Subject: Delivery robot for our hotels

We run a chain of hotels, and our night staff spend hours carrying takeaways, towels and parcels upstairs. We want an indoor delivery robot that rides the lifts alone and takes two guests' orders on each trip, each in its own closed compartment that opens only for its guest. The guest deals with it by touch or by voice. We need 4,000 a year, and we will run and repair them ourselves.

It carries 15 kg in all. One compartment takes a box 280 mm wide, 360 deep and 280 high, the other one 280 x 360 x 210. A compartment opens within 5 seconds, and its door never presses on a hand with more than 100 N. Drinks will be spilled in it and on it.

Lifts are crowded, so it may be at most 470 mm wide, 550 long and 1,100 high, and must turn on the spot within a 650 mm circle. We would like it to weigh 53 kg empty, because two porters sometimes have to lift it.

On level floors it should do at least 1.2 m/s, and it must always stop within 1 m. It must not drive down stairs. Fully loaded, it has to manage ramps of 1:12, short service ramps of 10 degrees, lift thresholds 8 mm high and gaps of 35 mm. People lean on it and trolleys bump it: 100 N anywhere on the covers must do no damage.

It should work 8 hours on one charge at an average of 80 W. Our chargers give 29.4 V and 5 A for a 25.2 V battery; we will have their contacts made to suit the robot.

If one breaks down in a lift, one person must be able to roll it out. Our technicians must be able to change the battery with hand tools while the robot stands on its wheels.

## Design

The first parts list adds up to about 60 kg empty, more than the 53 kg wanted, so I size everything for 75.5 kg loaded. On a 10 degree ramp that pulls 75.5 x 9.81 x sin 10° = 129 N. Rolling resistance adds about 11 N.

**Grip without tipping**

The turning circle fixes the axle. With two driven wheels at mid-length and a footprint of 420 x 490 with 76 mm corners, the circle is 2 x (√(134² + 169²) + 76) = 583 mm. An axle 150 mm nearer one end would sweep about 840. So the axle goes in the middle, with two castors at each end.

Six wheels never all touch an uneven floor, so the driven ones are sprung. A swing arm is simpler, but drive and brake torque would load or unload its tyre. I let each wheel slide straight up and down on two 10 mm posts in ball bushes, 16 mm up and 16.5 down.

At a friction of 0.6 the ramp asks for 140 / 0.6 = 233 N on the two tyres. Each spring gives 2.1 N/mm x 46 mm = 96 N, and the wheel's own weight adds about 39, so the tyres carry 270 N. Stiffer springs would take that load from the castors, which keep 593 - 270 = 323 N on the empty robot.

The castors need it. Brakes of 6.5 N m give 2 x 6.5 / 0.0825 = 158 N at the floor. With the centre of mass at an estimated 322 mm, that tips with 51 N m. The castors resist with 323 N x 0.164 m = 53 N m. That 4% rests on an estimate, so it isn't shown yet: the centre of mass and the brakes' real torque must be measured before release. There is no margin for a stronger brake. This is also why the chassis gets an 8 mm steel belly plate of about 4.7 kg, while the shelves and top plate are aluminium. Without that plate it would be 45 N m against 55.

Geared motors inboard would lie where the battery belongs, so I buy 6.5 inch hub motors with brakes. The steep ramp needs 140 x 0.0825 / 2 = 5.8 N m a wheel, against 5 rated and 15 peak, which is fine for a short ramp. At 174 rpm they give 1.5 m/s. The castors are rated at 75 kg each and see about 24 in a hard stop.

**Two doors in the height of one**

Hinged doors would swing into guests and trolleys, and a roller shutter needs room for a drum over each bay. I use two curved panels, one 11 mm behind the other. The upper slides down 315 mm outside the lower, and the lower slides up 250 mm behind the upper. The open upper door dips 21 mm behind the rim of the base, with 2 mm of room. The 89 mm between the bays hold both door motors.

A belt on one side only would let a panel this wide skew. So each door has a cross shaft that turns a belt on each side, and each side runs on a 12 mm rail. A 100 N push at the middle of the upper door's lower edge, 316 mm below its carriages, gives 16 N m on each of them, and near a corner up to 32 on one; they bear 36. A worm gearmotor holds the door shut without a brake. Its 0.65 N m on a 12.4 mm pulley radius gives about 50 N, against 16 N for the heavier door. The current limit caps it at 55 N. At 130 mm/s, slowed to 30 over the first and last 40 mm, the upper door takes 4.5 s.

**Seeing feet, trolleys and stairs**

A scanner on top would look over a trolley's frame. I put one in a slot across the front, about 220 to 245 mm up, and a smaller one in a rear slot. The tower therefore stands on a neck, carried by two steel Z beams. Each scanner sees a little more than half a circle, which leaves a blind wedge on each side of the neck. Each needs a short-range sensor for turning. As the wedge is 167 mm wide at the cover, the sensor's angle and place have still to be worked out. A depth camera watches the floor from 0.2 to 1.5 m ahead. Four time-of-flight drop sensors back it up; the rear pair looks 137 mm beyond the castors' contact. Reversing at 0.3 m/s, the robot stops in 0.3² / (2 x 1.5) = 30 mm, which leaves about 0.35 s to react.

**Power and stopping**

Seven cells in series match the charger, and ten in parallel give 35 Ah, or 882 Wh. Nested, the 70 cells take 139 x 163 mm of the pack's 150 x 180. The pack lies low between the wheels. The stop button and a watchdog act on the wheel driver and the door board directly, without the computer. The driver brakes at 1.5 m/s², the spring-applied brakes close after 1.1 s, and a relay then cuts drive power. Loss of supply also closes the brakes. A key switch releases them for pushing.

**Making 4,000 a year**

That number pays for moulds, and vacuum-formed covers would lack the bosses, lugs and ribs that I want inside. The cap, doors and base shells are PC-ABS; skins and liners are ABS. All of them need draft, and the shelves lean by the same 0.6 degrees as the liners' floors. The frame is laser-cut and bent sheet, which needs no press tools. Steel panels with clinch nuts are cut from galvanised sheet, so that no later coat closes the holes. Spring seats, shafts and couplings are turned; the wheel carriers are milled.

**Building and opening it**

The chassis comes first: ledges with castors, bulkheads, battery tray, belly plate and wheels, then the deck. Neck, tower frame, door drives, liners, cap, doors and skins follow, and the base shells close it. The axle caps bridge their axles, so their screws get 5 N m and no more. Wheel cables have a loop for the suspension's travel, and one trunk rises through the neck. Each base shell plugs itself in as it slides home.

Two screws free each shell. Behind the rear one, two more free the battery hatch, and the pack slides out rearward. With both shells off, the skins' screws are open, and behind the side skins lie the belt tensioners. A wheel change needs the robot raised, since its axle screws are reached from below.

**Against the brief**

- Size and circle: to be checked with the larger base asked for below. Without it they are met, at 420 x 490 x 1,000 and 583 mm.
- Mass: missed, about 60 kg by estimate, before the larger base. The belly plate is most of the excess. Lighter, it would tip sooner: can the hotels send three porters?
- Load: met. All 15 kg at the middle of just one of a shelf's two flanges, 20 mm deep over 332, would give 92 MPa, against about 190 for the aluminium.
- Boxes: met. The bays taper to 311 mm wide at the back, are 409 deep, and open 315 and 235 high.
- Doors: met for time. The static push is at most 55 + 16 = 71 N; the first knock on a hand is to be tested, as there is no safety edge.
- Speed: met, 1.5 m/s.
- Stopping: met on the level, 1.5² / (2 x 1.5) = 0.75 m, or 0.9 m when the watchdog's 0.1 s comes first. On ramps it is missed, since it holds only while the computer keeps to 0.9 m/s up to 1:12 and 0.5 m/s beyond, which gives about 0.3 m at a friction of 0.6. Magnetic strips in the floor well before each ramp, read without the computer, must enforce both speeds; a tilt sensor would notice the ramp too late. The strips' reader, and how the wheel driver obeys it, have to be worked out. At full speed on 10 degrees it would run well past 1 m. Empty, its rear castors can lift there.
- Ramps: met on paper, 158 N of braking against 129, and grip down to a friction of about 0.5.
- Thresholds and gaps: the threshold is missed from a standstill, and to be tested with a run. Loaded, an 8 mm step asks 180 to 200 N at the front castors, more than the tyres' 162, so the robot needs a run at it. That is the price of the soft springs. With castors further out they must be stiffer, until grip beats the step, and a sum must show that the empty robot's castors still stay down in a stop. The 35 mm gap is met: a castor sinks 4 mm into it, and the front pair asks about 135 N to climb out, against 162.
- Stairs: missed. At speed the camera does the work alone, and has yet to be tested, as the front drop sensors look only 61 mm ahead of the castors' contact. A second sensor must spot edges beyond the 0.75 m stop plus its own reaction, and brake without the camera. Its kind and its place have to be worked out.
- 100 N on the covers: missed at the top edge, where 323 x 0.164 / 0.97 = 55 N already lifts the empty robot's far castors, and less than 100 N tips it; to be tested elsewhere. A larger base with castors further out, perhaps under a lower tower, must keep it standing; its size has to be worked out, sideways and on ramps too. The model that follows still lacks this and every other change asked for in this list and above, and must not be released without them.
- Spills: to be tested. Each bay is a one-piece tub with a 5 mm kerb, but the doors have no seals.
- Eight hours: met. It parks at 10%, after 0.9 x 882 / 80 = 9.9 h with a new pack, and lasts 8 h until the pack has lost 19% of its capacity. A pack of 25.6 Ah would be 0.8 kg lighter, but would park it after 7.3 h.
- Charger: met. Each bar has two poles of the rear shell's plug, as one is rated for just the charger's 5 A. Behind them, transistors do the work of diodes, which would keep the pack a little short of full.
- Rolling it out: missed with a flat pack or a blown logic fuse, and to be tested over the lift's gap and threshold, where it must be pushed low so that it doesn't tip. On the level, where it takes a push of about 11 N, it is met while the pack has charge, which lasts about 5 hours after parking. With a flat pack the brakes stay shut until a charger feeds the bars, and a blown logic fuse keeps them shut too. The robot needs a low grip, with a lever that opens the brakes by hand only while it is held. Whether such a release fits between wheel and carrier, the hub motors' maker must say.
- Battery change: met, four screws with the robot standing, once the rear castors point straight; turned inward, they reach into the pack's way.
- Lifts, touch and voice: to be tested. It has Wi-Fi, a touchscreen, six microphones and two speakers. How the lifts' controls take its calls has to be worked out with their makers.
- Opening only for its guest: not shown. The worms keep the doors shut, but how guests prove which compartment is theirs has to be worked out.

design.py (build123d, millimetres) builds the pieces and their assembly, and ends with product, the parts list, where each made piece names the folder of its shop programs. Its other words: bodies: what moves as one, the first standing still; joins: how the copies of a body hold; joints: a tree, each at 0 in the pose drawn; holds_by: the pair that keeps a setting, or hand, or load; stops: copies that meet at the end of a range; couples: gears, screws, belts and cables; rolls: how it runs on the floor; springs: their two ends; cables: drawn only; order: each copy with the way it comes from, and how far; show: about six seconds of the product at work; along: threaded on before the wire is fixed; in_place: wound, tied or threaded where it sits; carries: the load of its use; yearly: how many are made in a year; spec: the ratings, loads, sizes and flows of such a product; drives: what moves each axis; tools: tool points with their payload. Part 1 of 5:

FILE: design.py
"""Hotel delivery robot: two bays behind sliding doors, on a base with two sprung hub motors and four castors."""
import math
from collections import namedtuple
from functools import cache

from build123d import *


# The doors face -y. Covers and frame plates that occur once have their origin on the floor under the robot's middle.
SIDES = (-1, 1)
RIGHT, LEFT, REAR, FRONT, UP, DOWN = (1, 0, 0), (-1, 0, 0), (0, 1, 0), (0, -1, 0), (0, 0, 1), (0, 0, -1)
ON = (Align.CENTER, Align.CENTER, Align.MIN)
UNDER = (Align.CENTER, Align.CENTER, Align.MAX)
FAR = 300  # beyond the footprint, for cuts that run right through

# Mouldings
WALL = 3
RIB = 1.6
DRAFT_ANGLE = 0.6
DRAFT = math.tan(math.radians(DRAFT_ANGLE))
SEAM = 0.5
BOSS_D, PILOT_D = 6.4, 2.3  # for 2.9 thread-forming screws

# Tower
HALF_W, HALF_D, CORNER_R = 203, 239, 72
CORNER_X, CORNER_Y = HALF_W - CORNER_R, HALF_D - CORNER_R
SKIN_Y, SKIN_Z0, SKIN_Z1 = 166, 270, 913
SKIN_RETURN, LIP_H, LIP_INSET = 13, 13, 3.5  # the lips tuck behind cap and base
SIDE_LIP_Y, REAR_LIP_X = 150, 120

# Cap
CAP_Z, BROW_Z, RIM_Z = 914, 938, 970
BROW_X0, BROW_X1 = 176, 194  # the seam over the door falls to the side seam between these
SCREEN_TILT = 7
RAMP_Y0, RAMP_Y1, CREST_RUN = -245, -10, 45
CROWN_ROWS = ((132, 1), (160, 0.6), (208, 0.03))  # x, share of the crown's height
RIM_ROWS = ((-2.5, 0), (-0.5, 0.6), (40, 41))  # the broken edge round the top: height over the rim, step inward
WINDOW, WINDOW_Y = (228, 114, 2), -53  # width, depth, corner radius
MIC_Y, MIC_DISC_D = 150, 104
MIC_RING_D, MIC_Z, MIC_BOARD_D, MIC_GASKET_W = 62, 972, 86, 7

# Doors and bays
UPPER_DOOR_Z0, DOOR_GAP, UPPER_TRAVEL = 567, 2, 315
LOWER_DOOR_Z0, LOWER_DOOR_Z1, LOWER_TRAVEL = 278, 580, 250
LOWER_HALF_W, LOWER_HALF_D, LOWER_R, LOWER_EDGE_Y = 189, 228, 58, -180
BAY_W, BAY_D, BAY_R = 320, 409, 18
KERB_L, KERB_H, KERB_WALL = 306, 5, 2.5  # each floor lies this far under its opening
UPPER_BAY_Z, UPPER_BAY_H, LOWER_BAY_Z, LOWER_BAY_H = 617, 315 + KERB_H, 288, 235 + KERB_H
DOOR_EDGE_R, RUNNER_PITCH, RUNNER_RAMP, CROSS_RIB_Z = 1.2, 42, 30, 604
MOUTH_Y, NOSE_INSET = -212, 7
BAY_BACK_Y = MOUTH_Y + BAY_D
LINER_WALL, APRON_X, SPRUE_D = 3.3, 161.5, 4.5
LINER_SPLIT_Z, LINER_TOP_Z, LINER_FLANGE_X = 572, 944, 178.5
SILL_Z, SILL_INSET = 276, 5
LAMP_L, LAMP_W, LAMP_DROP, LAMP_PITCH, LAMP_BOSS_H = 160, 10, 40, 180, 8

# Base shells: rows of height, half width at the seam, half depth
BASE_R, SKIRT_Z, BAND_Z = 76, 35, 273
BASE_HALF_W, BASE_HALF_D = 209, 244
CREASE_Z0, CREASE_Z1, CREASE_BEVEL, CREASE_DEPTH = 98, 186, 5, 2.5
CREASE_X0, CREASE_X1 = 30, 85  # the V between the lights, at its foot and at its top
SKIRT_ROWS = ((SKIRT_Z, 210, 245), (40, 210, 245), (42, BASE_HALF_W, BASE_HALF_D))  # the bead round the foot
BAND_HALF_W = 209.8  # the open upper door passes inside the band with 2 all round
BAND_ROWS = ((222, BASE_HALF_W, BASE_HALF_D), (251, BAND_HALF_W, BASE_HALF_D), (BAND_Z, BAND_HALF_W, BASE_HALF_D))
FRONT_ROWS = (*SKIRT_ROWS, (CREASE_Z0, BASE_HALF_W, BASE_HALF_D), (CREASE_Z1 - CREASE_BEVEL, BASE_HALF_W, BASE_HALF_D - CREASE_DEPTH), (CREASE_Z1, BASE_HALF_W, BASE_HALF_D), *BAND_ROWS)
REAR_ROWS = (*SKIRT_ROWS, *BAND_ROWS)
Slot = namedtuple("Slot", "y z0 z1")  # its back wall, and its floor and ceiling there
FRONT_SLOT, REAR_SLOT = Slot(-132, 220, 245), Slot(35, 198, 230)
SLOT_LIP_R = 2
TONGUE_ZS, TONGUE_L, TONGUE_H = (64, 208), 20, 14
LAP_ZS, LAP_L, LAP_T, LAP_PLAY = (74, 198), 8, 1.4, 0.2
BUTTON_Z, WELL_D, WELL_FLOOR_D, WELL_DEPTH, BUTTON_HOLE_D = 157, 55, 44, 24, 22.3  # IEC 60947-5-1 22 mm panel hole
BUTTON_D, BUTTON_DEEP, BUTTON_TRAVEL = 30, 35, 4
WELL_BEVEL, SONAR_BEVEL, BEZEL_W, BEZEL_DEPTH = 2, 1.2, 1.5, 0.7
SONAR_Z, SONAR_PITCH, SONAR_D, SONAR_OVAL = 202, 24, 14, (48, 22)
LIGHT_X0, LIGHT_X1, LIGHT_Z0, LIGHT_Z1 = 78, 202, 159, 179
LIGHT_RADII = (3, 9, 3, 16)  # its corners, from the inner foot outward and round
LENS_WALL, LENS_END_Y = 2, -171
GRILLE_Y, GRILLE_Z, GRILLE_D, GRILLE_PITCH, GRILLE_HOLE_D = -154, 118, 46, 5, 2
LIDAR_Y, LIDAR_W, LIDAR_H = -166, 60, 53
CAMERA_Y, CAMERA_W, CAMERA_D, CAMERA_H = -212, 22, 14, 38
CAMERA_REACH, CAMERA_HEAD_H, CAMERA_DIP = 29, 7.5, 15  # its window stands in the slot's mouth, and sees the floor from 0.2 m ahead
REAR_LIDAR_Y, REAR_LIDAR_W, REAR_LIDAR_H, REAR_LIDAR_SOCKET_D = 60, 38, 35, 12
LUG_X, LUG_Y, LUG_W = 100, 222, 20
BAR_ZS, BAR_L, BAR_W, BAR_T, BAR_SINK, BAR_PITCH = (122, 156), 110, 14, 2, 1, 80  # charging bars
SWITCH_XS, SWITCH_Z, SWITCH_D, SWITCH_DEEP = (-80, -112), 165, 19, 26  # main switch and keyed brake release
PLUG_X, PLUG_Y, PLUG_Z, PLUG_PITCH = 91, -218, 121, 30  # each shell plugs in by itself as it slides home
PLUG_W, PLUG_H, PLUG_BACK, PLUG_FACE, PLUG_NOSE, SOCKET_BACK, SOCKET_HOLES, EAR_T = 10, 20, 4, 12, 8, 30, (40, 52), 3

# Sheet metal: thickness, which is also the inside radius of its bends
THICK, THIN = 3, 2
CLEAR = {3: 3.4, 4: 4.5, 5: 5.5, 6: 6.6}  # ISO 273 medium
COARSE = {3: 0.5, 4: 0.7, 5: 0.8, 6: 1}  # ISO 261 pitches
LEAD_IN = 0.5
CLINCH_HOLE, CLINCH_BODY = {3: 4.2, 4: 5.4, 5: 6.4}, {3: (6.3, 1.5), 4: (7.9, 2), 5: (8.7, 2)}  # self-clinching nuts, wherever the sheet is thinner than the screw
TERMINAL_T, BAR_NUT_H, WAVE_T = 0.8, 2.4, 0.5
WAY_L, WAY_W, GROMMET_WALL = 32, 16, 2.5  # the bore of 27 x 11 passes a finished 7-way XH plug of 20 x 6
DOWEL_D, DOWEL_HOLE, DOWEL_L, LONG_DOWEL_L, DOWEL_PROUD = 3, 2.98, 6, 10, 2  # pressed into reamed holes
DOWEL_CLEAR = 3.3  # drilled, where a dowel only passes

# Chassis
BELLY_Z, LEDGE_Z, LEDGE_ROOT_Y, WHEEL_WELL_X, WHEEL_WELL_Y = 40, 96, 98, 142, 110
LEDGE_TOP = LEDGE_Z + THICK
LEDGE_HALF_W, LEDGE_HALF_D = 196, 234
BULKHEAD_X, BULKHEAD_HALF_L, BULKHEAD_TAB_Y, KEEL_HALF_L = 112, 211, 102, 91
BELLY_T, BELLY_R, BELLY_SCREW_Y, ACCESS_D = 8, 10, 80, 12
DECK_Z, DECK_T, DECK_HALF_W, DECK_HALF_D = 186, 4, 203, 224  # its edges back the shells' side walls
DECK_TOP = DECK_Z + DECK_T
TYRE_WINDOW = (44, 56, 4)  # a tyre stays clear of the deck however far its buffer is squeezed
NECK_HALF_L, NECK_FLANGE, NECK_HOLE = 186, 20, 15
NECK_YS = (FRONT_SLOT.y + WALL, REAR_SLOT.y - WALL)
BATTERY, BATTERY_PLAY, PAD_T, STRAP_W = (150, 180, 76), 0.4, 4, 40
PAD, PAD_FREE_T = (30, 140, 4), 6  # squeezed by a third, they clamp the battery lengthwise with three times its weight
BATTERY_Z, PAD_Y = BELLY_Z + THIN, BATTERY[1] / 2 + PAD_T
HATCH, HATCH_Z, HATCH_PITCH = (185, 48, 4), 68, 172  # it passes between the castors
BRIDGE_X, BRIDGE_Z, BRIDGE_END_Y = 79, 123, 212  # the battery slides out rearward under it
BRIDGE_TOP = BRIDGE_Z + THICK
GUARD_X, GUARD_HALF_L, GUARD_ZS, GUARD_TAB_W, GUARD_SCREW_X = 201, 132, (46, 72), 20, 168
COMPUTER, COMPUTER_Y = (136, 96, 34), -166
DRIVER, DRIVER_Y = (150, 97, 31), -45
SPEAKER_X, SPEAKER_PITCH = 184, 62
FLOOR_SENSOR_Y, FLOOR_SENSOR_Z = -178, 23
DROP_W, DROP_H, DROP_PITCH, DROP_LENS_D = 14, 10, 26, 9  # drop sensors
FRONT_DROP_X, FRONT_DROP_Y = 62, -225  # the front pair looks straight down, beside the castors' sweep and 61 ahead of where they touch
REAR_DROP_X, DROP_TILT, DROP_WINDOW = 136, 45, (24, 11)  # the rear pair looks out over the castors, at the floor 137 behind where they touch
DROP_TAB_Y, DROP_TAB_W, DROP_TAB_L, DROP_SEAT = 213, 38, 20, 11.5

# Wheels and suspension
WHEEL_D, WHEEL_W, RIM_D, TRACK, AXLE_D, AXLE_FLATS = 165, 44, 128, 350, 16, 14
AXLE_Z = WHEEL_D / 2
CASTOR_X, CASTOR_Y, CASTOR_D, CASTOR_W, CASTOR_TREAD, CASTOR_TRAIL = 125, 179, 75, 60, 19, 15
CASTOR_ROOM = 63  # round each swivel's axis; the wheels sweep 59
CASTOR_PLATE, CASTOR_PLATE_T, CASTOR_PITCH = 60, 5, 46
BRAKE_D = 70
# Each wheel slides straight up and down on two posts, so neither driving nor braking changes its load
CARRIER_X, CARRIER_Z, CARRIER_W, CARRIER_L, CARRIER_H = 130, 76, 25, 136, 30
NOTCH_W, NOTCH_H = AXLE_D + 0.1, AXLE_Z + AXLE_FLATS / 2 - CARRIER_Z
CAP_THREAD_L, BUSH_THREAD_L, COUNTERBORE_D, COUNTERBORE_H = 18, 12, 8, NOTCH_H + 5
POST_Y, POST_D, POST_THREAD_L = 47, 10, 12
POST_Z = BELLY_Z + THICK
POST_L = DECK_Z - POST_Z
BUSH_OD, BUSH_L, BUSH_FLANGE_D, BUSH_FLANGE_T, BUSH_PITCH, BUSH_WEB = 19, 55, 40, 6, 29, 1.6  # LMH10L ball bush
AXLE_CAP_T, AXLE_CAP_L, AXLE_CAP_PITCH = 10, 50, 30
AXLE_WINDOW, AXLE_WINDOW_Z = (32, 60, 8), AXLE_Z + 3  # clears the motor's cable exit with either buffer squeezed
AXLE_CAP_Z = AXLE_Z - AXLE_FLATS / 2 - AXLE_CAP_T
# 2.1 N/mm and 96 N as fitted: 135 N on each tyre, and 323 N on the empty robot's castors, which stay down to 2.7 m/s2; the brakes give 2.6
SPRING_OD, SPRING_WIRE, SPRING_COILS, SPRING_FREE = 24, 2.2, 11, 114
SEAT_D, SEAT_T, PEG_D, PEG_L, SEAT_THREAD_L = 24, 6, 17.5, 21, 10
SPRING_Z = CARRIER_Z + CARRIER_H + SEAT_T
SPRING_L = DECK_Z - SEAT_T - SPRING_Z
BUFFER_D, BUFFER_H, DROOP_D, DROOP_H, STUD_L, LONG_STUD_L = 12, 10, 15, 6, 4, 6
BUMP, DROOP = SPRING_L - 2 * PEG_L - BUFFER_H, AXLE_CAP_Z - POST_Z - DROOP_H

# Tower frame
FLOOR_Z, TOP_Z, FRAME_X, FRAME_REAR_Y = 255, 946, 166, 204
FLOOR_TOP, FRAME_OUT, FRAME_FRONT_Y = FLOOR_Z + THIN, FRAME_X + THIN, WALL - SKIN_Y
PLATE_INSET = LIP_INSET + WALL
FRAME_WINDOWS = ((55, 395, 220, 140), (130, 715, 80, 110), (130, 845, 80, 110), (43, 780, 44, 240), (-112, 770, 50, 220))  # y, z, width, height
FOOT_X, HEEL_Y = 153, 110  # screws in the side frames' top and bottom flanges
SHELF_Y0, SHELF_Y1, SHELF_TAB_YS, SHELF_TAB_W, SHELF_HOLE_DROP = -130, 168, (24, 142), 24, 11
SHELF_TONGUE_Y, SHELF_TONGUE_W = -118, 14
FLANGE_SCREW_X, BRACE_ZS, BRACE_H, BRACE_WINDOW, BRACE_PITCH = 174, (380, 752), 170, (250, 100, 15), 70
SKIN_POST_L, SKIN_POST_SPOTS = 30, ((55, 480), (150, 485), (55, 635), (150, 635), (176, 610), (110, 780))  # y and z, clear of the doors' brackets
STIFFENER, STIFFENER_WALL, STIFFENER_Y, STIFFENER_Z = (8, 20, 620), 1.5, -131, 287  # carries a side skin's front edge, where the brackets pass

# Door drives
RAIL_W, RAIL_H, RAIL_PITCH, RAIL_FOOT = 12, 8, 25, 3.5  # MGN12 rail
CARRIAGE_L, CARRIAGE_W, CARRIAGE_H, CARRIAGE_HOLES = 45.4, 27, 13, (20, 20)  # MGN12H carriage: 36 N m, twice what a hand leaning on the open door asks
PULLEY_TEETH, BELT_PITCH, BELT_W, BELT_T = 26, 3, 6, 1.25  # HTD 3M
PULLEY_PD = PULLEY_TEETH * BELT_PITCH / math.pi
PULLEY_OD = PULLEY_PD - 0.76
PULLEY_X, PULLEY_FLANGE_D, PULLEY_BODY_L, PULLEY_L, PULLEY_HUB_D, PULLEY_SCREW = 170, 29, 9, 15, 18, 12
BELT_OFFSET, CLAMP_HOLE_Y, CLAMP_PITCH, CLAMP_L, CLAMP_H, SENSOR_OFFSET = 40, 20, 14, 24, 10, 64  # from the rail
SHAFT_D, SHAFT_PLAY, SHAFT_FLAT, SHAFT_FLAT_L = 8, 0.02, 3, 14
GEARBOX, GEARBOX_END, GEARBOX_HOLES, MOTOR_D, MOTOR_L, MOTOR_STUB = (58, 40, 33), 18, (48, 30), 31.5, 64, 16
COUPLING_D, COUPLING_L, COUPLING_PITCH = 18, 28, 16
COUPLING_X = FRAME_X - GEARBOX[2] - MOTOR_STUB - 0.5
CROSS_SHAFT_L = COUPLING_X - 0.5 + PULLEY_X + PULLEY_L
BEARING_PITCH, BEARING_FOOT = 37, 4  # KFL08 flange unit
SET_SCREW_XS = (-PULLEY_X - PULLEY_SCREW, COUPLING_X - COUPLING_PITCH / 2, COUPLING_X + COUPLING_PITCH / 2, PULLEY_X + PULLEY_SCREW)
SPACER_T, SENSOR_H, IDLER_HUB_L, CLAMP_BOSS_H, DOWEL_PITCH = 5, 11, 10.5, 12, 26
TENSIONER, TENSIONER_T, TENSIONER_LEAD, TENSIONER_PITCH, TENSIONER_TRAVEL = (22, 54, 4), 1.5, 4, 42, 6
CARRIAGE_X = FRAME_OUT + CARRIAGE_H
Drive = namedtuple("Drive", "name rail_y carriage_z clamp_z travel shaft_z idler_z bracket_x")
UPPER = Drive("upper", -56, 883, 899, -UPPER_TRAVEL, 553.5, 927, CARRIAGE_X + SPACER_T)
LOWER = Drive("lower", -143, 326, 310, LOWER_TRAVEL, 591.5, 281, CARRIAGE_X)
DRIVES = (UPPER, LOWER)
UPPER_BOSS, UPPER_BOSS_ZS = (194.5, -173), (730, 815, 900)
LOWER_BOSS, LOWER_BOSS_ZS = (174.5, -186), (318, 395, 472)

# Boards and screen
BOARD_T, BOARD_R, STANDOFF_H = 1.6, 3, 8
POWER_BOARD, POWER_HOLES, POWER_Y = (160, 112), (140, 100), 155
FUSE_AT, FUSE_PEG_D = (-37, -34), 2.4  # the main fuse's holder stands on a peg
DOOR_BOARD, DOOR_HOLES, DOOR_BOARD_Y, DOOR_BOARD_Z = (100, 90), (90, 80), 98, 552
LIGHT_BOARD, LIGHT_PITCH, LIGHT_HOLE_DROP, LIGHT_BOARD_AT = (92, 38), 60, 13, (128, -218, 161)
SCREEN, VESA = (248, 130, 14), 75  # VESA MIS-D 75 on its back
GASKET, GASKET_T, GASKET_FREE_T = (*SCREEN[:2], 4), 2, 3  # soft closed-cell foam, squeezed by up to a third
MIC_GASKET_T, MIC_GASKET_FREE_T = 1.4, 2
SCREEN_PLANE = Plane(Pos(0, WINDOW_Y, RIM_Z + (WINDOW_Y - RAMP_Y0) * math.tan(math.radians(SCREEN_TILT)) - WALL) * Rot(SCREEN_TILT, 0, 0))
CRADLE_PLANE = SCREEN_PLANE.offset(-GASKET_T - SCREEN[2] - THIN)
CRADLE_W, CRADLE_D, CRADLE_FOOT, CRADLE_HOLE, CRADLE_LEG = 274, 132, 15, 8, 8
CRADLE_XS, CAP_RIB_H = (43, 129), 12  # eight bosses on a frame of ribs clamp the screen all round
SCREEN_PORT_X, SCREEN_PORT_Y, SCREEN_PORT_WINDOW = 90, 38, (36, 20, 5)  # three sockets on the screen's back
ANTENNA_AT = (-SCREEN_PORT_X, 90)

# Screw patterns: where each head bears, and the way that it faces
Screw = namedtuple("Screw", "at way")


def grid(a, b):
    """The four corners of a rectangular hole pattern."""
    return [(i * a / 2, j * b / 2) for i in SIDES for j in SIDES]


def both(points, way):
    """Screws on the right side, and their mirror images on the left."""
    return [Screw((s * x, y, z), (s * way[0], way[1], way[2])) for s in SIDES for x, y, z in points]


def row(points, way):
    return [Screw(tuple(p), tuple(way)) for p in points]


def behind(screws, grip):
    """The nuts of a pattern, on the far side of what it grips."""
    return [Screw(tuple(Vector(at) - Vector(way) * grip), tuple(-v for v in way)) for at, way in screws]


def facing(at, way, x_dir=None):
    """The place whose z axis points along way."""
    return Location(Plane(origin=at, z_dir=way, x_dir=x_dir or (REAR if abs(Vector(way).X) > 0.9 else RIGHT)))


def shelf_place(bay_z):
    """A shelf leans by the liner's draft, so that the liner's floor lies on it."""
    return Pos(0, 0, bay_z - LINER_WALL - MOUTH_Y * DRAFT - THIN) * Rot(DRAFT_ANGLE, 0, 0)


def rail_length(drive):
    return abs(drive.travel) + int(CARRIAGE_L)


def rail_z(drive):
    return drive.carriage_z + drive.travel / 2


def rail_holes(drive):
    count = (rail_length(drive) - 20) // RAIL_PITCH + 1
    return [(k - (count - 1) / 2) * RAIL_PITCH for k in range(count)]


def on_shaft(drive, x, side=1):
    return facing((x, drive.rail_y + BELT_OFFSET, drive.shaft_z), (side, 0, 0))


def on_idler(drive, x, side):
    """Its x points the way that tightens the belt."""
    return facing((side * x, drive.rail_y + BELT_OFFSET, drive.idler_z), (side, 0, 0), UP if drive.idler_z > drive.shaft_z else DOWN)


def clinched(screws, grip, *panels):
    """The clinch nuts of a pattern, each with its panel; several panels share the pattern in order."""
    return [(nut, panels[k * len(panels) // len(screws)]) for k, nut in enumerate(behind(screws, grip))]


# Places of the pieces that occur more than once, left before right
TURNS = (Rot(0, 0, 180), Rot(0, 0, 0))
CARRIERS = [Pos(s * CARRIER_X, 0, CARRIER_Z) for s in SIDES]
PLUGS = [turn * Pos(PLUG_X, PLUG_Y, PLUG_Z) for turn in TURNS[::-1]]
FLATS = Rot(0, 0, 180)  # with the doors shut, the shafts' set screws face the open front
WHEELS = [facing((s * TRACK / 2, 0, AXLE_Z), (s, 0, 0), (0, s, 0)) for s in SIDES]
CASTORS = [Pos(x, y, LEDGE_Z) for x, y in grid(2 * CASTOR_X, 2 * CASTOR_Y)]
CASTOR_AXLE = facing((0, CASTOR_TRAIL, CASTOR_D / 2 - LEDGE_Z), RIGHT)
NECKS = [Pos(0, y, DECK_TOP) * turn for y, turn in zip(NECK_YS, TURNS[::-1])]
SPACERS = [facing((x, UPPER.rail_y, UPPER.carriage_z), RIGHT) for x in (-CARRIAGE_X - SPACER_T, CARRIAGE_X)]
BUTTON = facing((0, WELL_DEPTH - BASE_HALF_D, BUTTON_Z), FRONT)
SWITCHES = [facing((x, BASE_HALF_D, SWITCH_Z), REAR) for x in SWITCH_XS]
SHELVES = [shelf_place(z) for z in (UPPER_BAY_Z, LOWER_BAY_Z)]

# The patterns
CASTOR_YS = [e * CASTOR_Y + k * CASTOR_PITCH / 2 for e in SIDES for k in SIDES]
CASTOR_SCREWS = both([(CASTOR_X - CASTOR_PITCH / 2, y, LEDGE_TOP) for y in CASTOR_YS], UP)
BULKHEAD_SCREWS = both([(CASTOR_X + CASTOR_PITCH / 2, y, LEDGE_TOP + THICK) for y in CASTOR_YS], UP)
AXLE_SCREWS = both([(CARRIER_X, e * AXLE_CAP_PITCH / 2, AXLE_CAP_Z) for e in SIDES], DOWN)
BUSH_SCREWS = both([(CARRIER_X, e * POST_Y + k * BUSH_PITCH / 2, CARRIER_Z - BUSH_WEB) for e in SIDES for k in SIDES], DOWN)
KEEL_POST_SCREWS, DECK_POST_SCREWS = (both([(CARRIER_X, e * POST_Y, z) for e in SIDES], way) for z, way in ((BELLY_Z, DOWN), (DECK_TOP, UP)))
BELLY_SCREWS = both([(CARRIER_X, e * BELLY_SCREW_Y, POST_Z) for e in SIDES], UP)
CARRIER_SEAT_SCREWS = both([(CARRIER_X, 0, CARRIER_Z + COUNTERBORE_H)], DOWN)
DECK_SEAT_SCREWS = both([(CARRIER_X, 0, DECK_TOP)], UP)
DROOP_BUFFERS = both([(CARRIER_X, 0, POST_Z)], UP)
BUMP_BUFFERS = both([(CARRIER_X, 0, DECK_Z - SEAT_T - PEG_L)], DOWN)
GUARD_SCREWS = both([(GUARD_SCREW_X, e * (GUARD_HALF_L - GUARD_TAB_W / 2), LEDGE_TOP) for e in SIDES], UP)
TRAY_SCREWS = both([(BULKHEAD_X + THICK, e * 74, 57) for e in SIDES], RIGHT)
STRAP_SCREWS = both([(91, 0, BATTERY_Z + THIN)], UP)
HATCH_SCREWS = both([(HATCH_PITCH / 2, PAD_Y + THIN, HATCH_Z)], REAR)
DROP_TAB = Pos(REAR_DROP_X, DROP_TAB_Y, LEDGE_TOP + THICK) * Rot(DROP_TILT, 0, 0) * Pos(0, DROP_SEAT, -THICK)
FRONT_DROPS, REAR_DROPS = both([(FRONT_DROP_X, FRONT_DROP_Y, LEDGE_TOP)], UP), both([DROP_TAB.position], tuple(Plane(DROP_TAB).z_dir))
DROP_SENSORS = FRONT_DROPS + REAR_DROPS
DROP_SCREWS = [Screw(tuple((facing(*sensor) * Pos(k * DROP_PITCH / 2, 0, EAR_T)).position), sensor.way) for sensor in DROP_SENSORS for k in SIDES]
DROP_WINDOW_Z = DROP_TAB.position.Z - (BASE_HALF_D - WALL / 2 - DROP_TAB.position.Y) / math.tan(math.radians(DROP_TILT))
SOCKET_SCREWS = row([(-e * PLUG_X, -e * (PLUG_Y + y), LEDGE_TOP + EAR_T) for e in SIDES for y in SOCKET_HOLES], UP)
PLUG_SCREWS = [row([(-e * PLUG_X, -e * (PLUG_Y + EAR_T), PLUG_Z + k * PLUG_PITCH / 2) for k in SIDES], (0, -e, 0)) for e in SIDES]
REAR_LIDAR_HOLES = [(-14, -14), (14, 14)]
REAR_LIDAR_SCREWS = row([(x, REAR_LIDAR_Y + y, DECK_Z) for x, y in REAR_LIDAR_HOLES], DOWN)
COMPUTER_HOLES, DRIVER_HOLES, LIDAR_HOLES, CAMERA_HOLES = grid(90, 70), grid(130, 60), grid(46, 46), [(-17, 0), (17, 0)]
COMPUTER_SCREWS = row([(x, COMPUTER_Y + y, LEDGE_Z) for x, y in COMPUTER_HOLES], DOWN)
DRIVER_SCREWS = row([(x, DRIVER_Y + y, DECK_TOP) for x, y in DRIVER_HOLES], UP)
LIDAR_SCREWS = row([(x, LIDAR_Y + y, DECK_Z) for x, y in LIDAR_HOLES], DOWN)
CAMERA_SCREWS = row([(x, CAMERA_Y + y, DECK_Z) for x, y in CAMERA_HOLES], DOWN)
SPEAKER_SCREWS = both([(SPEAKER_X, GRILLE_Y + e * SPEAKER_PITCH / 2, LEDGE_TOP + 3) for e in SIDES], UP)
HANGER_SCREWS = both([(8, FLOOR_SENSOR_Y + 15, LEDGE_Z - THIN)], DOWN)
FLOOR_SENSOR_SCREWS = both([(8, FLOOR_SENSOR_Y + THIN, FLOOR_SENSOR_Z + 26)], REAR)
POWER_Z = BRIDGE_TOP + STANDOFF_H
POWER_SPOTS = [*grid(*POWER_HOLES), (-49, 9), (58, 9)]
LIGHT_SPOTS = [(e * LIGHT_PITCH / 2, -LIGHT_HOLE_DROP) for e in SIDES]
POWER_POSTS = row([(x, POWER_Y + y, BRIDGE_TOP) for x, y in POWER_SPOTS], UP)
DOOR_POSTS = row([(FRAME_OUT, DOOR_BOARD_Y + y, DOOR_BOARD_Z + z) for y, z in grid(*DOOR_HOLES)], RIGHT)
POWER_SCREWS, DOOR_BOARD_SCREWS = ([Screw(tuple(Vector(at) + Vector(way) * (STANDOFF_H + BOARD_T)), way) for at, way in posts] for posts in (POWER_POSTS, DOOR_POSTS))
DECK_SCREW_X, NECK_SCREW_X = BULKHEAD_X - 15, (TRACK - WHEEL_W) / 2 - 9  # inside the tyres' tracks
NECK_FOOT_YS = [y - e * (THICK + NECK_HOLE) for e, y in zip(SIDES, NECK_YS)]
NECK_HEAD_YS = [y + e * NECK_HOLE for e, y in zip(SIDES, NECK_YS)]
DECK_SCREWS = both([(DECK_SCREW_X, y, DECK_TOP) for y in (-190, 111, 190)], UP)
NECK_BULKHEAD_SCREWS = both([(DECK_SCREW_X, NECK_FOOT_YS[0], DECK_TOP + THICK)], UP)
NECK_NUT_SCREWS = both([(x, y, DECK_TOP + THICK) for x, y in ((NECK_SCREW_X, NECK_FOOT_YS[0]), (NECK_SCREW_X, NECK_FOOT_YS[1]), (DECK_SCREW_X, NECK_FOOT_YS[1]))], UP)
FOOT_SCREWS = both([(FOOT_X, y, FLOOR_TOP + THIN) for y in NECK_HEAD_YS], UP)
HEEL_SCREWS = both([(FOOT_X, HEEL_Y, FLOOR_TOP + THIN)], UP)
TOP_SCREWS = both([(FOOT_X, y, TOP_Z + THIN) for y in (-140, 0, 140)], UP)
SHELF_SCREWS = both([tuple((shelf * Pos(FRAME_OUT, y, -SHELF_HOLE_DROP)).position) for shelf in SHELVES for y in SHELF_TAB_YS], RIGHT)
RAIL_SCREWS = both([(FRAME_OUT + RAIL_FOOT, d.rail_y, rail_z(d) + rail_holes(d)[k]) for d in DRIVES for k in (0, 3, len(rail_holes(d)) // 2, -4, -1)], RIGHT)
RAIL_BUFFERS = both([(FRAME_OUT, d.rail_y, rail_z(d) + e * (abs(d.travel) + CARRIAGE_L + BUFFER_D) / 2) for d in DRIVES for e in SIDES], RIGHT)
MOTOR_HOLES = [(GEARBOX[0] / 2 - GEARBOX_END + u, v) for u, v in grid(*GEARBOX_HOLES)]
MOTOR_SCREWS = row([(FRAME_OUT, d.rail_y + BELT_OFFSET + u, d.shaft_z + v) for d in DRIVES for u, v in MOTOR_HOLES], RIGHT)
BEARING_SCREWS = row([(-FRAME_OUT, d.rail_y + BELT_OFFSET + e * BEARING_PITCH / 2, d.shaft_z) for d in DRIVES for e in SIDES], LEFT)
TENSIONER_SCREWS = both([tuple((on_idler(d, FRAME_OUT + TENSIONER_T, 1) * Pos(TENSIONER_LEAD, e * TENSIONER_PITCH / 2)).position) for d in DRIVES for e in SIDES], RIGHT)
END_SENSORS = [(d.rail_y + SENSOR_OFFSET, d.clamp_z + k * d.travel) for d in DRIVES for k in (0, 1)]
SENSOR_HOLES = (12, 20)  # from the sensing spot
SENSOR_WAYS = (-1, 1, 1, -1)  # each sensor's body lies toward the middle of the travel
SENSOR_SCREWS = row([(FRAME_OUT + 4, y, z + w * k) for (y, z), w in zip(END_SENSORS, SENSOR_WAYS) for k in SENSOR_HOLES], RIGHT)
CARRIAGE_SCREWS = {d: both([(d.bracket_x + THIN, d.rail_y + y, d.carriage_z + z) for z, y in grid(*CARRIAGE_HOLES)], RIGHT) for d in DRIVES}
CLAMP_SCREWS = {d: both([(d.bracket_x + THIN, d.rail_y + CLAMP_HOLE_Y, d.clamp_z + e * CLAMP_PITCH / 2) for e in SIDES], RIGHT) for d in DRIVES}
DOOR_SCREWS = {d: both([(x, y + THIN, z) for z in zs], REAR) for d, (x, y), zs in ((UPPER, UPPER_BOSS, UPPER_BOSS_ZS), (LOWER, LOWER_BOSS, LOWER_BOSS_ZS))}
LINER_SCREWS = both([(FLANGE_SCREW_X, -SKIN_Y, z) for z in (286, 555, 590, 932)], FRONT)
BRACE_SCREWS = both([(FLANGE_SCREW_X, FRAME_REAR_Y + THIN, z + k * BRACE_PITCH) for z in BRACE_ZS for k in (-1, 0, 1)], REAR)
LAMP_ZS = (UPPER_BAY_Z + UPPER_BAY_H - LAMP_DROP, LOWER_BAY_Z + LOWER_BAY_H - LAMP_DROP)
LAMP_Y = BAY_BACK_Y + LINER_WALL + LAMP_BOSS_H
LAMP_SCREWS = [both([(LAMP_PITCH / 2, LAMP_Y + 2, z)], REAR) for z in LAMP_ZS]
SILL_SCREWS = row([(x, -200, FLOOR_Z) for x in (-140, 0, 140)], DOWN)
SKIN_SCREW_Z = 264
SIDE_SKIN_SCREWS = both([(HALF_W - LIP_INSET, y, SKIN_SCREW_Z) for y in (-135, -45, 45, 135)], RIGHT)
REAR_SKIN_SCREWS = row([(x, HALF_D - LIP_INSET, SKIN_SCREW_Z) for x in (-100, 0, 100)], REAR)
CAP_SCREWS = both([(188, y, TOP_Z) for y in (-120, 120)], DOWN)
VESA_SCREWS = row([CRADLE_PLANE.from_local_coords(p) for p in grid(VESA, VESA)], -CRADLE_PLANE.z_dir)
CRADLE_ENDS = [CRADLE_PLANE.from_local_coords((0, e * CRADLE_D / 2, THIN / 2 - e * 1.5 * THIN)) + Vector(0, 0, e * 1.5 * THIN - THIN / 2) for e in SIDES]
CRADLE_YS = [p.Y + e * CRADLE_HOLE for e, p in zip(SIDES, CRADLE_ENDS)]
CRADLE_SCREWS = both([(x, y, p.Z) for x in CRADLE_XS for y, p in zip(CRADLE_YS, CRADLE_ENDS)], DOWN)
MIC_SCREW_X, SONAR_SCREW_X = 22, 31
MIC_SCREWS = both([(MIC_SCREW_X, MIC_Y, MIC_Z - BOARD_T)], DOWN)
SLOT_SCREW_X = 58
SLOT_SCREWS = [both([(SLOT_SCREW_X, slot.y, (slot.z0 + slot.z1) / 2)], way) for slot, way in ((FRONT_SLOT, FRONT), (REAR_SLOT, REAR))]
LIGHT_SCREWS = both([(LIGHT_BOARD_AT[0] + e * LIGHT_PITCH / 2, LIGHT_BOARD_AT[1] + BOARD_T, LIGHT_BOARD_AT[2] - LIGHT_HOLE_DROP) for e in SIDES], REAR)
SONAR_Y = -233  # front of its board
SONAR_SCREWS = both([(SONAR_SCREW_X, SONAR_Y + BOARD_T, SONAR_Z)], REAR)
BAR_Y = BASE_HALF_D - BAR_SINK
BAR_STUDS = both([(BAR_PITCH / 2, BAR_Y + BAR_T, z) for z in BAR_ZS], REAR)
# The first nut holds a bar to the shell; its terminal is clamped between that nut and a second, metal on metal, under a wave washer
TERMINAL_Y = BASE_HALF_D - WALL - BAR_NUT_H
BAR_NUTS = behind(BAR_STUDS, BAR_T + WALL - BAR_SINK) + row([(-BAR_PITCH / 2, TERMINAL_Y - TERMINAL_T - WAVE_T, z) for z in BAR_ZS], FRONT)
SIDE_POSTS = both([(FRAME_OUT, y, z) for y, z in SKIN_POST_SPOTS], RIGHT)
REAR_POSTS = row([(0, FRAME_REAR_Y + THIN, z - e * BRACE_PITCH) for e, z in zip(SIDES, BRACE_ZS)], REAR)
# Dowels, from the face that they stand out of: each side frame and each rail lies against two, and two in each bracket meet its carriage's ground flank
FLOOR_DOWELS = both([(FOOT_X - 4, y, FLOOR_TOP) for y in (-110, 80)], UP)
RAIL_DOWELS = both([(FRAME_OUT, d.rail_y + (RAIL_W + DOWEL_D) / 2, rail_z(d) + e * (rail_holes(d)[-1] - RAIL_PITCH / 2)) for d in DRIVES for e in SIDES], RIGHT)
BRACKET_DOWELS = {d: both([(CARRIAGE_X, d.rail_y - (CARRIAGE_W + DOWEL_D) / 2, d.carriage_z + e * DOWEL_PITCH / 2) for e in SIDES], LEFT) for d in DRIVES}
DOWELS = FLOOR_DOWELS + RAIL_DOWELS + BRACKET_DOWELS[LOWER]
WALLS, LEDGES, BULKHEADS = ("Left frame-1", "Right frame-1"), ("Front ledge-1", "Rear ledge-1"), ("Bulkhead-1", "Bulkhead-2")
CLINCH_NUTS = {
    3: [*clinched(RAIL_SCREWS, RAIL_FOOT + THIN, *WALLS), *clinched(LINER_SCREWS, WALL + THIN, *WALLS), *clinched(BRACE_SCREWS, 2 * THIN, *WALLS),
        *clinched(SENSOR_SCREWS, 4 + THIN, WALLS[1]), *clinched(DOOR_POSTS, THIN, WALLS[1])],
    4: [*clinched(SIDE_SKIN_SCREWS + REAR_SKIN_SCREWS, WALL + THIN, "Body floor-1"), *clinched(SHELF_SCREWS, 2 * THIN, *["Shelf-1", "Shelf-2"] * 2),
        *clinched(RAIL_BUFFERS, THIN, *WALLS), *clinched(TENSIONER_SCREWS, TENSIONER_T + THIN, *WALLS), *clinched(SLOT_SCREWS[0] + SLOT_SCREWS[1], WALL + THICK, "Neck beam-1", "Neck beam-2"),
        *clinched(STRAP_SCREWS + HATCH_SCREWS, 2 * THIN, "Battery tray-1"), *clinched(TRAY_SCREWS, THICK + THIN, "Battery tray-1"), *clinched(DROOP_BUFFERS, THICK, *BULKHEADS),
        *clinched(GUARD_SCREWS, 2 * THICK, "Wheel guard-1", "Wheel guard-2"), *clinched(SIDE_POSTS, THIN, *WALLS), *clinched(REAR_POSTS, THIN, "Back brace-1", "Back brace-2")],
    5: [*clinched(DECK_SCREWS, DECK_T + THICK, *BULKHEADS), *clinched(NECK_BULKHEAD_SCREWS, DECK_T + 2 * THICK, *BULKHEADS),
        *clinched(NECK_NUT_SCREWS, THICK + DECK_T, "Deck-1"), *clinched(FOOT_SCREWS, 2 * THIN + THICK, *["Neck beam-1", "Neck beam-2"] * 2),
        *clinched(HEEL_SCREWS, 2 * THIN, "Body floor-1"), *clinched(TOP_SCREWS, 2 * THIN, *WALLS)],
}
M4_NUTS = behind(BEARING_SCREWS, THIN + BEARING_FOOT)

HEADS = {"ISO7380": {3: (5.7, 1.65, 2), 4: (7.6, 2.2, 2.5), 5: (9.5, 2.75, 3)}, "ISO4762": {3: (5.5, 3, 2.5), 4: (7, 4, 3), 6: (10, 6, 5)}, "TAPPING": {2.9: (5.5, 2.4, 2)}}  # diameter, height, key
SCREWS = {
    "Screw M3x5": ("ISO7380 M3x5", CARRIAGE_SCREWS[LOWER]),
    "Screw M3x6": ("ISO7380 M3x6", POWER_SCREWS + DOOR_BOARD_SCREWS + HANGER_SCREWS + SPEAKER_SCREWS + BRACE_SCREWS + DROP_SCREWS + SOCKET_SCREWS),
    "Screw M3x8": ("ISO7380 M3x8", FLOOR_SENSOR_SCREWS + SENSOR_SCREWS + LINER_SCREWS),
    "Screw M3x10": ("ISO7380 M3x10", LIDAR_SCREWS + REAR_LIDAR_SCREWS + CAMERA_SCREWS + CARRIAGE_SCREWS[UPPER]),
    "Screw M4x6": ("ISO7380 M4x6", TENSIONER_SCREWS + SHELF_SCREWS + VESA_SCREWS + STRAP_SCREWS),
    "Screw M4x8": ("ISO7380 M4x8", COMPUTER_SCREWS + TRAY_SCREWS + GUARD_SCREWS + MOTOR_SCREWS + SLOT_SCREWS[0] + SLOT_SCREWS[1] + SIDE_SKIN_SCREWS + REAR_SKIN_SCREWS),
    "Screw M4x10": ("ISO7380 M4x10", DRIVER_SCREWS + DECK_SEAT_SCREWS + BEARING_SCREWS + HATCH_SCREWS),
    "Screw M5x8": ("ISO7380 M5x8", CASTOR_SCREWS + HEEL_SCREWS + TOP_SCREWS),
    "Screw M5x10": ("ISO7380 M5x10", DECK_SCREWS + FOOT_SCREWS + BELLY_SCREWS),
    "Screw M5x12": ("ISO7380 M5x12", BULKHEAD_SCREWS + NECK_BULKHEAD_SCREWS + NECK_NUT_SCREWS + KEEL_POST_SCREWS + DECK_POST_SCREWS),
    "Socket screw M3x8": ("ISO4762 M3x8", RAIL_SCREWS),
    "Socket screw M4x12": ("ISO4762 M4x12", BUSH_SCREWS),
    "Socket screw M4x20": ("ISO4762 M4x20", CARRIER_SEAT_SCREWS),
    "Socket screw M6x25": ("ISO4762 M6x25", AXLE_SCREWS),
    "Tapping screw": ("TAPPING 2.9x9.5", DOOR_SCREWS[UPPER] + DOOR_SCREWS[LOWER] + CLAMP_SCREWS[LOWER] + LAMP_SCREWS[0] + LAMP_SCREWS[1] + SILL_SCREWS + CRADLE_SCREWS + MIC_SCREWS + LIGHT_SCREWS + SONAR_SCREWS
                      + PLUG_SCREWS[0] + PLUG_SCREWS[1]),
    "Long tapping screw": ("TAPPING 2.9x16", CLAMP_SCREWS[UPPER] + CAP_SCREWS),
}

# Cable ways
BEND = 3.4  # radius of a cable's bends, in diameters
TRUNK_X, TRUNK_Y, WHEEL_WAY_Y, WHEEL_WAY_Z = 181, -14, -135, 152
WHEEL_WAYS = both([(BULKHEAD_X + THICK, WHEEL_WAY_Y, WHEEL_WAY_Z)], RIGHT)
DECK_WAYS = row([(98, TRUNK_Y, DECK_TOP), (56, LIDAR_Y, DECK_TOP)], UP)
FLOOR_WAY, TOP_WAY = row([(TRUNK_X, TRUNK_Y, FLOOR_TOP)], UP), row([(TRUNK_X, 78, TOP_Z + THIN)], UP)
FLOOR_SENSOR_WAY = row([(-84, FLOOR_SENSOR_Y - 12, LEDGE_TOP)], UP)
FRAME_WAY_Y, LAMP_LEAD_X, CLIP_LOW, CLIP_HIGH = 184, 145, 2.5, TRUNK_X - FRAME_OUT
FRAME_WAYS = row([(FRAME_OUT, FRAME_WAY_Y, DOOR_BOARD_Z - e * 20) for e in SIDES], RIGHT)

# Sockets, in their boards' coordinates
POWER_PLUGS = {"battery": (-60, -36), "wheels": (56, -36), "dock": (-38, -4), "switch": (-62, 8), "release": (-68, 20), "gauge": (-48, 48), "nose": (72, 0), "trunk": (72, 26),
               "computer": (44, 48), "enable": (20, 48), "left brake": (-72, -20), "right brake": (72, -20)}
DOOR_PLUGS = {"trunk": (-20, -45), "screen": (-20, 45), "lower lamp": (50, -28), "upper motor": (50, -10), "lower motor": (50, 10), "upper lamp": (50, 28),
              "upper shut": (-50, 24), "upper open": (-50, 8), "lower open": (-50, -8), "lower shut": (-50, -24)}

# Cable clips, which keep the leads off the belts and their weight off the plugs
COMPUTER_LEAD_X, SENSOR_LEAD_ZS, DROP_LEAD_Z = 83, (495, 510), 120
LOW_CLIPS = [*[facing((FRAME_OUT, d.rail_y + SENSOR_OFFSET, z), RIGHT, UP) for d, zs in ((UPPER, (730, 830)), (LOWER, (390, 465))) for z in zs],
             *[facing((FRAME_OUT, y, z), RIGHT) for y, z in zip((-40, -10), SENSOR_LEAD_ZS)],
             *[facing(*s) for s in both([(BULKHEAD_X, e * 45, DROP_LEAD_Z) for e in SIDES], LEFT)]]
HIGH_CLIPS = [*[facing((FRAME_OUT, y, z), RIGHT, UP) for y, z in ((TRUNK_Y, 290), (TOP_WAY[0].at[1], 660), (TOP_WAY[0].at[1], 840))],
              *[facing((x, y, DECK_Z), DOWN, REAR) for x, y in ((POWER_PLUGS["wheels"][0], 70), (COMPUTER_LEAD_X, -50))],
              facing((LAMP_LEAD_X, FRAME_REAR_Y + THIN, BRACE_ZS[1]), REAR, UP)]


# Features that several pieces share; each works on the piece that is being built

def block(x0, x1, y0, y1, z0, z1, mode=Mode.ADD):
    """A box between two corners."""
    add(Solid.make_box(abs(x1 - x0), abs(y1 - y0), abs(z1 - z0), Plane((min(x0, x1), min(y0, y1), min(z0, z1)))), mode=mode)


def holes(screws, d, depth=12, start=0):
    """A hole under each screw of a pattern."""
    add([Solid.make_cylinder(d / 2, depth - start, Plane(Vector(at) - Vector(way) * start, z_dir=-Vector(way))) for at, way in screws], mode=Mode.SUBTRACT)


def cable_ways(pattern):
    """An oblong hole for each grommet of a pattern."""
    with BuildSketch(*[Plane(facing(*way)) for way in pattern], mode=Mode.PRIVATE) as slots:
        SlotOverall(WAY_L, WAY_W, rotation=90)
    extrude(slots.sketch, amount=-2 * THICK, mode=Mode.SUBTRACT)


def pilot(plane, length):
    """The drafted core pin of a hole for a thread-forming screw, which has its size 5 mm in."""
    return Solid.make_cone(PILOT_D / 2 + 5 * DRAFT, PILOT_D / 2 - (length - 5) * DRAFT, length, plane)


def bosses(screws, grip, within, room, length=40):
    """Cored screw bosses that begin grip under each head and run into the wall; their holes end at the wall's inside."""
    for at, way in screws:
        plane = Plane(Vector(at) - Vector(way) * grip, z_dir=-Vector(way))
        add(Solid.make_cone(BOSS_D / 2, BOSS_D / 2 + length * DRAFT, length, plane) & within)
        add(pilot(plane, length) & room, mode=Mode.SUBTRACT)


def ribs(plane, spots, length, height):
    """Drafted ribs that stand on a plane and run along its x."""
    with BuildSketch(plane, mode=Mode.PRIVATE) as roots:
        with Locations(*spots):
            Rectangle(length, RIB)
    extrude(roots.sketch, amount=height, taper=1)

def prism(half_w, half_d, r, z0, z1, inset=0):
    """An upright solid with round corners about the robot's axis."""
    with BuildPart() as solid:
        with BuildSketch(Plane.XY.offset(z0)):
            RectangleRounded(2 * (half_w - inset), 2 * (half_d - inset), r - inset)
        extrude(amount=z1 - z0)
    return solid.part


def tower(z0, z1, inset=0):
    return prism(HALF_W, HALF_D, CORNER_R, z0, z1, inset)


def recess(z0, z1, inset=0):
    """The outline of the lower door, which lies inside the tower's."""
    return prism(LOWER_HALF_W, LOWER_HALF_D, LOWER_R, z0, z1, inset)


# Cap

@cache
def cap_body(inset=0):
    """The cap as one solid: a ramp for the screen that rolls over into the rear slope, between two falling shoulders."""
    slope = math.tan(math.radians(SCREEN_TILT))
    rise, rim = (RAMP_Y1 - RAMP_Y0) * slope, RIM_Z - inset
    with BuildPart() as body:
        for x, share in [(-x, share) for x, share in CROWN_ROWS[::-1]] + list(CROWN_ROWS):
            with BuildSketch(Plane.YZ.offset(x)):
                with BuildLine():
                    crest = (RAMP_Y1, rim + share * rise)
                    Polyline((-RAMP_Y0, rim), (-RAMP_Y0, CAP_Z - 60), (RAMP_Y0, CAP_Z - 60), (RAMP_Y0, rim), crest)
                    Bezier(crest, (RAMP_Y1 + CREST_RUN, rim + share * (rise + CREST_RUN * slope)), (2 * CREST_RUN, rim + share * rise * 0.9), (-RAMP_Y0, rim))
                make_face()
        loft(ruled=True)
        for z, step in ((CAP_Z - 10 * inset, 0), *[(rim + up, step) for up, step in RIM_ROWS]):
            lean = inset + step + (z - CAP_Z) * DRAFT
            with BuildSketch(Plane.XY.offset(z)):
                RectangleRounded(2 * (HALF_W - lean), 2 * (HALF_D - lean), CORNER_R - lean)
        loft(ruled=True, mode=Mode.INTERSECT)
    return body.part


def under_brow(drop=0):
    """All that lies under the seam between cap and upper door, at the front."""
    with BuildPart() as solid:
        with BuildSketch(Plane.XZ) as outline:
            right = [(FAR, SKIN_Z0), (FAR, CAP_Z - drop - 0.1), (BROW_X1 - drop / 2, CAP_Z - drop - 0.1), (BROW_X0 - drop / 2, BROW_Z - drop)]
            Polygon(*right, *[(-x, z) for x, z in right[::-1]], align=None)
            fillet(outline.vertices().group_by(Axis.Y)[-1], 14 - drop)
        extrude(amount=FAR)
    return solid.part


def screen_ribs():
    """Two ribs across the cap and one along each side of the screen, through the cradle's bosses; they keep the gasket's seat flat."""
    (y0, y1), top, depth = CRADLE_YS, RIM_Z + 30, 40
    with BuildPart(mode=Mode.PRIVATE) as frame:
        for size, spots in (((2 * HALF_W, RIB + 0.2), [(0, y) for y in CRADLE_YS]), ((RIB + 0.2, y1 - y0), [(s * CRADLE_XS[-1], (y0 + y1) / 2) for s in SIDES])):
            with BuildSketch(Plane.XY.offset(top)):
                with Locations(*spots):
                    Rectangle(*size)
            extrude(amount=-depth, taper=DRAFT_ANGLE)
        add(cap_body(WALL / 2), mode=Mode.INTERSECT)
        add(Pos(0, 0, -WALL - CAP_RIB_H) * cap_body(), mode=Mode.SUBTRACT)
    return frame.part


def make_cap():
    with BuildPart() as cap:
        add(cap_body())
        add(cap_body(WALL), mode=Mode.SUBTRACT)
        add(under_brow(), mode=Mode.SUBTRACT)
        with BuildSketch(SCREEN_PLANE):  # flat seat for the screen's gasket
            RectangleRounded(SCREEN[0] + 2, SCREEN[1] + 2, 5)
        extrude(amount=-WALL, taper=-20, mode=Mode.SUBTRACT)
        with BuildSketch(Plane.XY.offset(RIM_Z)):
            with Locations((0, WINDOW_Y)):
                RectangleRounded(*WINDOW)
        extrude(amount=40, taper=-1, mode=Mode.SUBTRACT)
        disc = Solid.make_cylinder(MIC_DISC_D / 2, 40, Plane((0, MIC_Y, RIM_Z)))
        add(disc - cap_body(0.5), mode=Mode.SUBTRACT)  # the round field over the microphones
        with BuildSketch(Plane((0, MIC_Y, RIM_Z))):  # a rosette of sound holes over each microphone
            with PolarLocations(MIC_RING_D / 2, 6, 30):
                Circle(GRILLE_HOLE_D / 2)
                with PolarLocations(2 * GRILLE_HOLE_D, 6):
                    Circle(GRILLE_HOLE_D / 2)
        extrude(amount=40, mode=Mode.SUBTRACT)
        seat, r = Plane((0, MIC_Y, MIC_Z + MIC_GASKET_T)), (MIC_BOARD_D - MIC_GASKET_W) / 2  # a collar seals them from the inside
        add((Solid.make_cone(r + RIB / 2, r + RIB / 2 + 30 * DRAFT, 30, seat) - Solid.make_cone(r - RIB / 2, r - RIB / 2 - 30 * DRAFT, 30, seat)) & cap_body(WALL / 2))
        add(screen_ribs())
        bosses(CAP_SCREWS + CRADLE_SCREWS, THIN, cap_body(WALL / 2), cap_body(WALL))
        bosses(MIC_SCREWS, BOARD_T, cap_body(WALL / 2), cap_body(WALL))
    return cap.part


# Doors, skins, sill and liners

def door_bosses(drive, outline, z0, z1):
    """Bosses for a door's brackets, each tied to the door's curved edge by a web."""
    within = outline(z0, z1, WALL / 2)
    for (x, y, z), _ in DOOR_SCREWS[drive]:
        web = Solid.make_box(12, 30, RIB, Plane((x - 6 + math.copysign(8, x), y - THIN - 30, z - RIB / 2)))
        add(web & within)
    bosses(DOOR_SCREWS[drive], THIN, within, outline(z0, z1, WALL))


def runners(inside_y, z0, z1, height):
    """Upright ribs with ramped ends on a door's inside, which slide past goods that lean on them."""
    with BuildPart(mode=Mode.PRIVATE) as comb:
        ribs(Plane((0, inside_y, (z0 + z1) / 2), x_dir=UP, z_dir=REAR), [(0, k * RUNNER_PITCH) for k in range(-3, 4)], z1 - z0 + 2, height)
        with BuildSketch(Plane.YZ):
            Polygon((inside_y, z0), (inside_y + 2 * height, z0 + 2 * RUNNER_RAMP), (inside_y + 2 * height, z1 - 2 * RUNNER_RAMP), (inside_y, z1), align=None)
        extrude(amount=FAR, both=True, mode=Mode.INTERSECT)
    return comb.part


def make_upper_door():
    z0, z1, edge_y = UPPER_DOOR_Z0, BROW_Z - DOOR_GAP, -SKIN_Y - DOOR_GAP
    with BuildPart() as door:
        add(tower(z0, BROW_Z))
        add(tower(z0, BROW_Z, WALL), mode=Mode.SUBTRACT)
        block(-FAR, FAR, edge_y, FAR, z0, BROW_Z, Mode.SUBTRACT)
        add(under_brow(DOOR_GAP), mode=Mode.INTERSECT)
        fillet([e for e in door.edges() if e.length > 2 * WALL and e.center().Z < z0 + 1], DOOR_EDGE_R)
        fillet(door.edges().filter_by(Axis.X).group_by(Axis.Z)[-1], DOOR_EDGE_R)
        add(runners(WALL - HALF_D, CROSS_RIB_Z + WALL, z1 - WALL, 4.5))
        ribs(Plane((0, WALL - HALF_D, 0), x_dir=LEFT, z_dir=REAR), [(0, CROSS_RIB_Z)], 2 * CORNER_X - 4, 4.5)  # always under the bay's floor
        door_bosses(UPPER, tower, z0, z1)
    return door.part


def make_lower_door():
    z0, z1 = LOWER_DOOR_Z0, LOWER_DOOR_Z1
    with BuildPart() as door:
        add(recess(z0, z1))
        add(recess(z0, z1, WALL), mode=Mode.SUBTRACT)
        block(-FAR, FAR, LOWER_EDGE_Y, FAR, z0, z1, Mode.SUBTRACT)
        fillet([e for e in door.edges().filter_by(Axis.Z, reverse=True) if e.length > 2 * WALL], DOOR_EDGE_R)
        add(runners(WALL - LOWER_HALF_D, z0 + WALL, z1 - WALL, 2))
        door_bosses(LOWER, recess, z0, z1)
    return door.part


def lips(plane, face, half_length):
    """The stepped lips along a skin's top and bottom; the section is drawn on plane, with the skin's outside at x = face."""
    out, back = face - LIP_INSET, face - LIP_INSET - WALL
    with BuildSketch(plane, mode=Mode.PRIVATE) as section:
        for z, e in ((SKIN_Z0, -1), (SKIN_Z1, 1)):
            corners = [(face - 1, z), (out, z), (out, z + e * (LIP_H - 1)), (out - 1, z + e * LIP_H), (back, z + e * LIP_H), (back, z - e * 2.3), (face - 1, z - e * 2.5)]
            Polygon(*corners[::e], align=None)
    extrude(section.sketch, amount=half_length, both=True)


def make_side_skin():
    """Drawn as the right one; the left is the same piece turned round."""
    with BuildPart() as skin:
        with BuildSketch(Plane.XY.offset(SKIN_Z0)) as section:
            tip = HALF_W - SKIN_RETURN
            half = [(HALF_W, SKIN_Y - 0.2), (tip, SKIN_Y), (tip, SKIN_Y - WALL + 0.4), (HALF_W - WALL, SKIN_Y - WALL + 0.2)]
            Polygon(*half, *[(x, -y) for x, y in half[::-1]], align=None)
            fillet(section.vertices().group_by(Axis.X)[-1], 2)
        extrude(amount=SKIN_Z1 - SKIN_Z0)
        lips(Plane.XZ, HALF_W, SIDE_LIP_Y)
        inside = Plane((HALF_W - WALL, 0, (SKIN_Z0 + SKIN_Z1) / 2), x_dir=UP, z_dir=LEFT)
        ribs(inside, [(0, y) for y in (-120, -40, 40, 120)], 580, 6)
        holes(SIDE_SKIN_SCREWS, CLEAR[4])
    return skin.part


def make_rear_skin():
    with BuildPart() as skin:
        add(tower(SKIN_Z0, SKIN_Z1))
        add(tower(SKIN_Z0, SKIN_Z1, WALL), mode=Mode.SUBTRACT)
        block(-FAR, FAR, -FAR, CORNER_Y + SEAM, SKIN_Z0, SKIN_Z1, Mode.SUBTRACT)
        lips(Plane.YZ, HALF_D, REAR_LIP_X)
        inside = Plane((0, HALF_D - WALL, (SKIN_Z0 + SKIN_Z1) / 2), x_dir=UP, z_dir=FRONT)
        ribs(inside, [(0, x) for x in (-105, -35, 35, 105)], 580, 6)
        holes(REAR_SKIN_SCREWS, CLEAR[4])
    return skin.part


def sill_body(inset=0):
    with BuildPart() as body:
        with BuildSketch(Plane.XY.offset(FLOOR_TOP - inset)):
            RectangleRounded(2 * (HALF_W - SILL_INSET - inset), 2 * (HALF_D - SILL_INSET - inset), CORNER_R - SILL_INSET - inset)
            with Locations((0, -SKIN_Y - DOOR_GAP - inset)):
                Rectangle(2 * FAR, 2 * FAR, align=(Align.CENTER, Align.MIN), mode=Mode.SUBTRACT)
        extrude(amount=SILL_Z - FLOOR_TOP, taper=1)
        if not inset:
            fillet(body.edges().group_by(Axis.Z)[-1].sort_by(Axis.Y)[:-1], 2)
    return body.part


def make_sill():
    """The trim under the lower door; the open upper door drops into the gap between it and the front shell."""
    with BuildPart() as sill:
        add(sill_body())
        add(sill_body(WALL), mode=Mode.SUBTRACT)
        bosses(SILL_SCREWS, THIN, sill_body(WALL / 2), sill_body(WALL))
    return sill.part


def bay_room(z, height, grow=0):
    """The inside of a bay, grown by a wall."""
    with BuildPart() as room:
        out = grow + (HALF_D + MOUTH_Y) * DRAFT
        with BuildSketch(Plane((0, -HALF_D, z + height / 2), x_dir=RIGHT, z_dir=REAR)):
            RectangleRounded(BAY_W + 2 * out, height + 2 * out, BAY_R + out)
        extrude(amount=HALF_D + BAY_BACK_Y + grow, taper=DRAFT_ANGLE)
        fillet(room.edges().group_by(Axis.Y)[-1], 10 + grow)
    return room.part
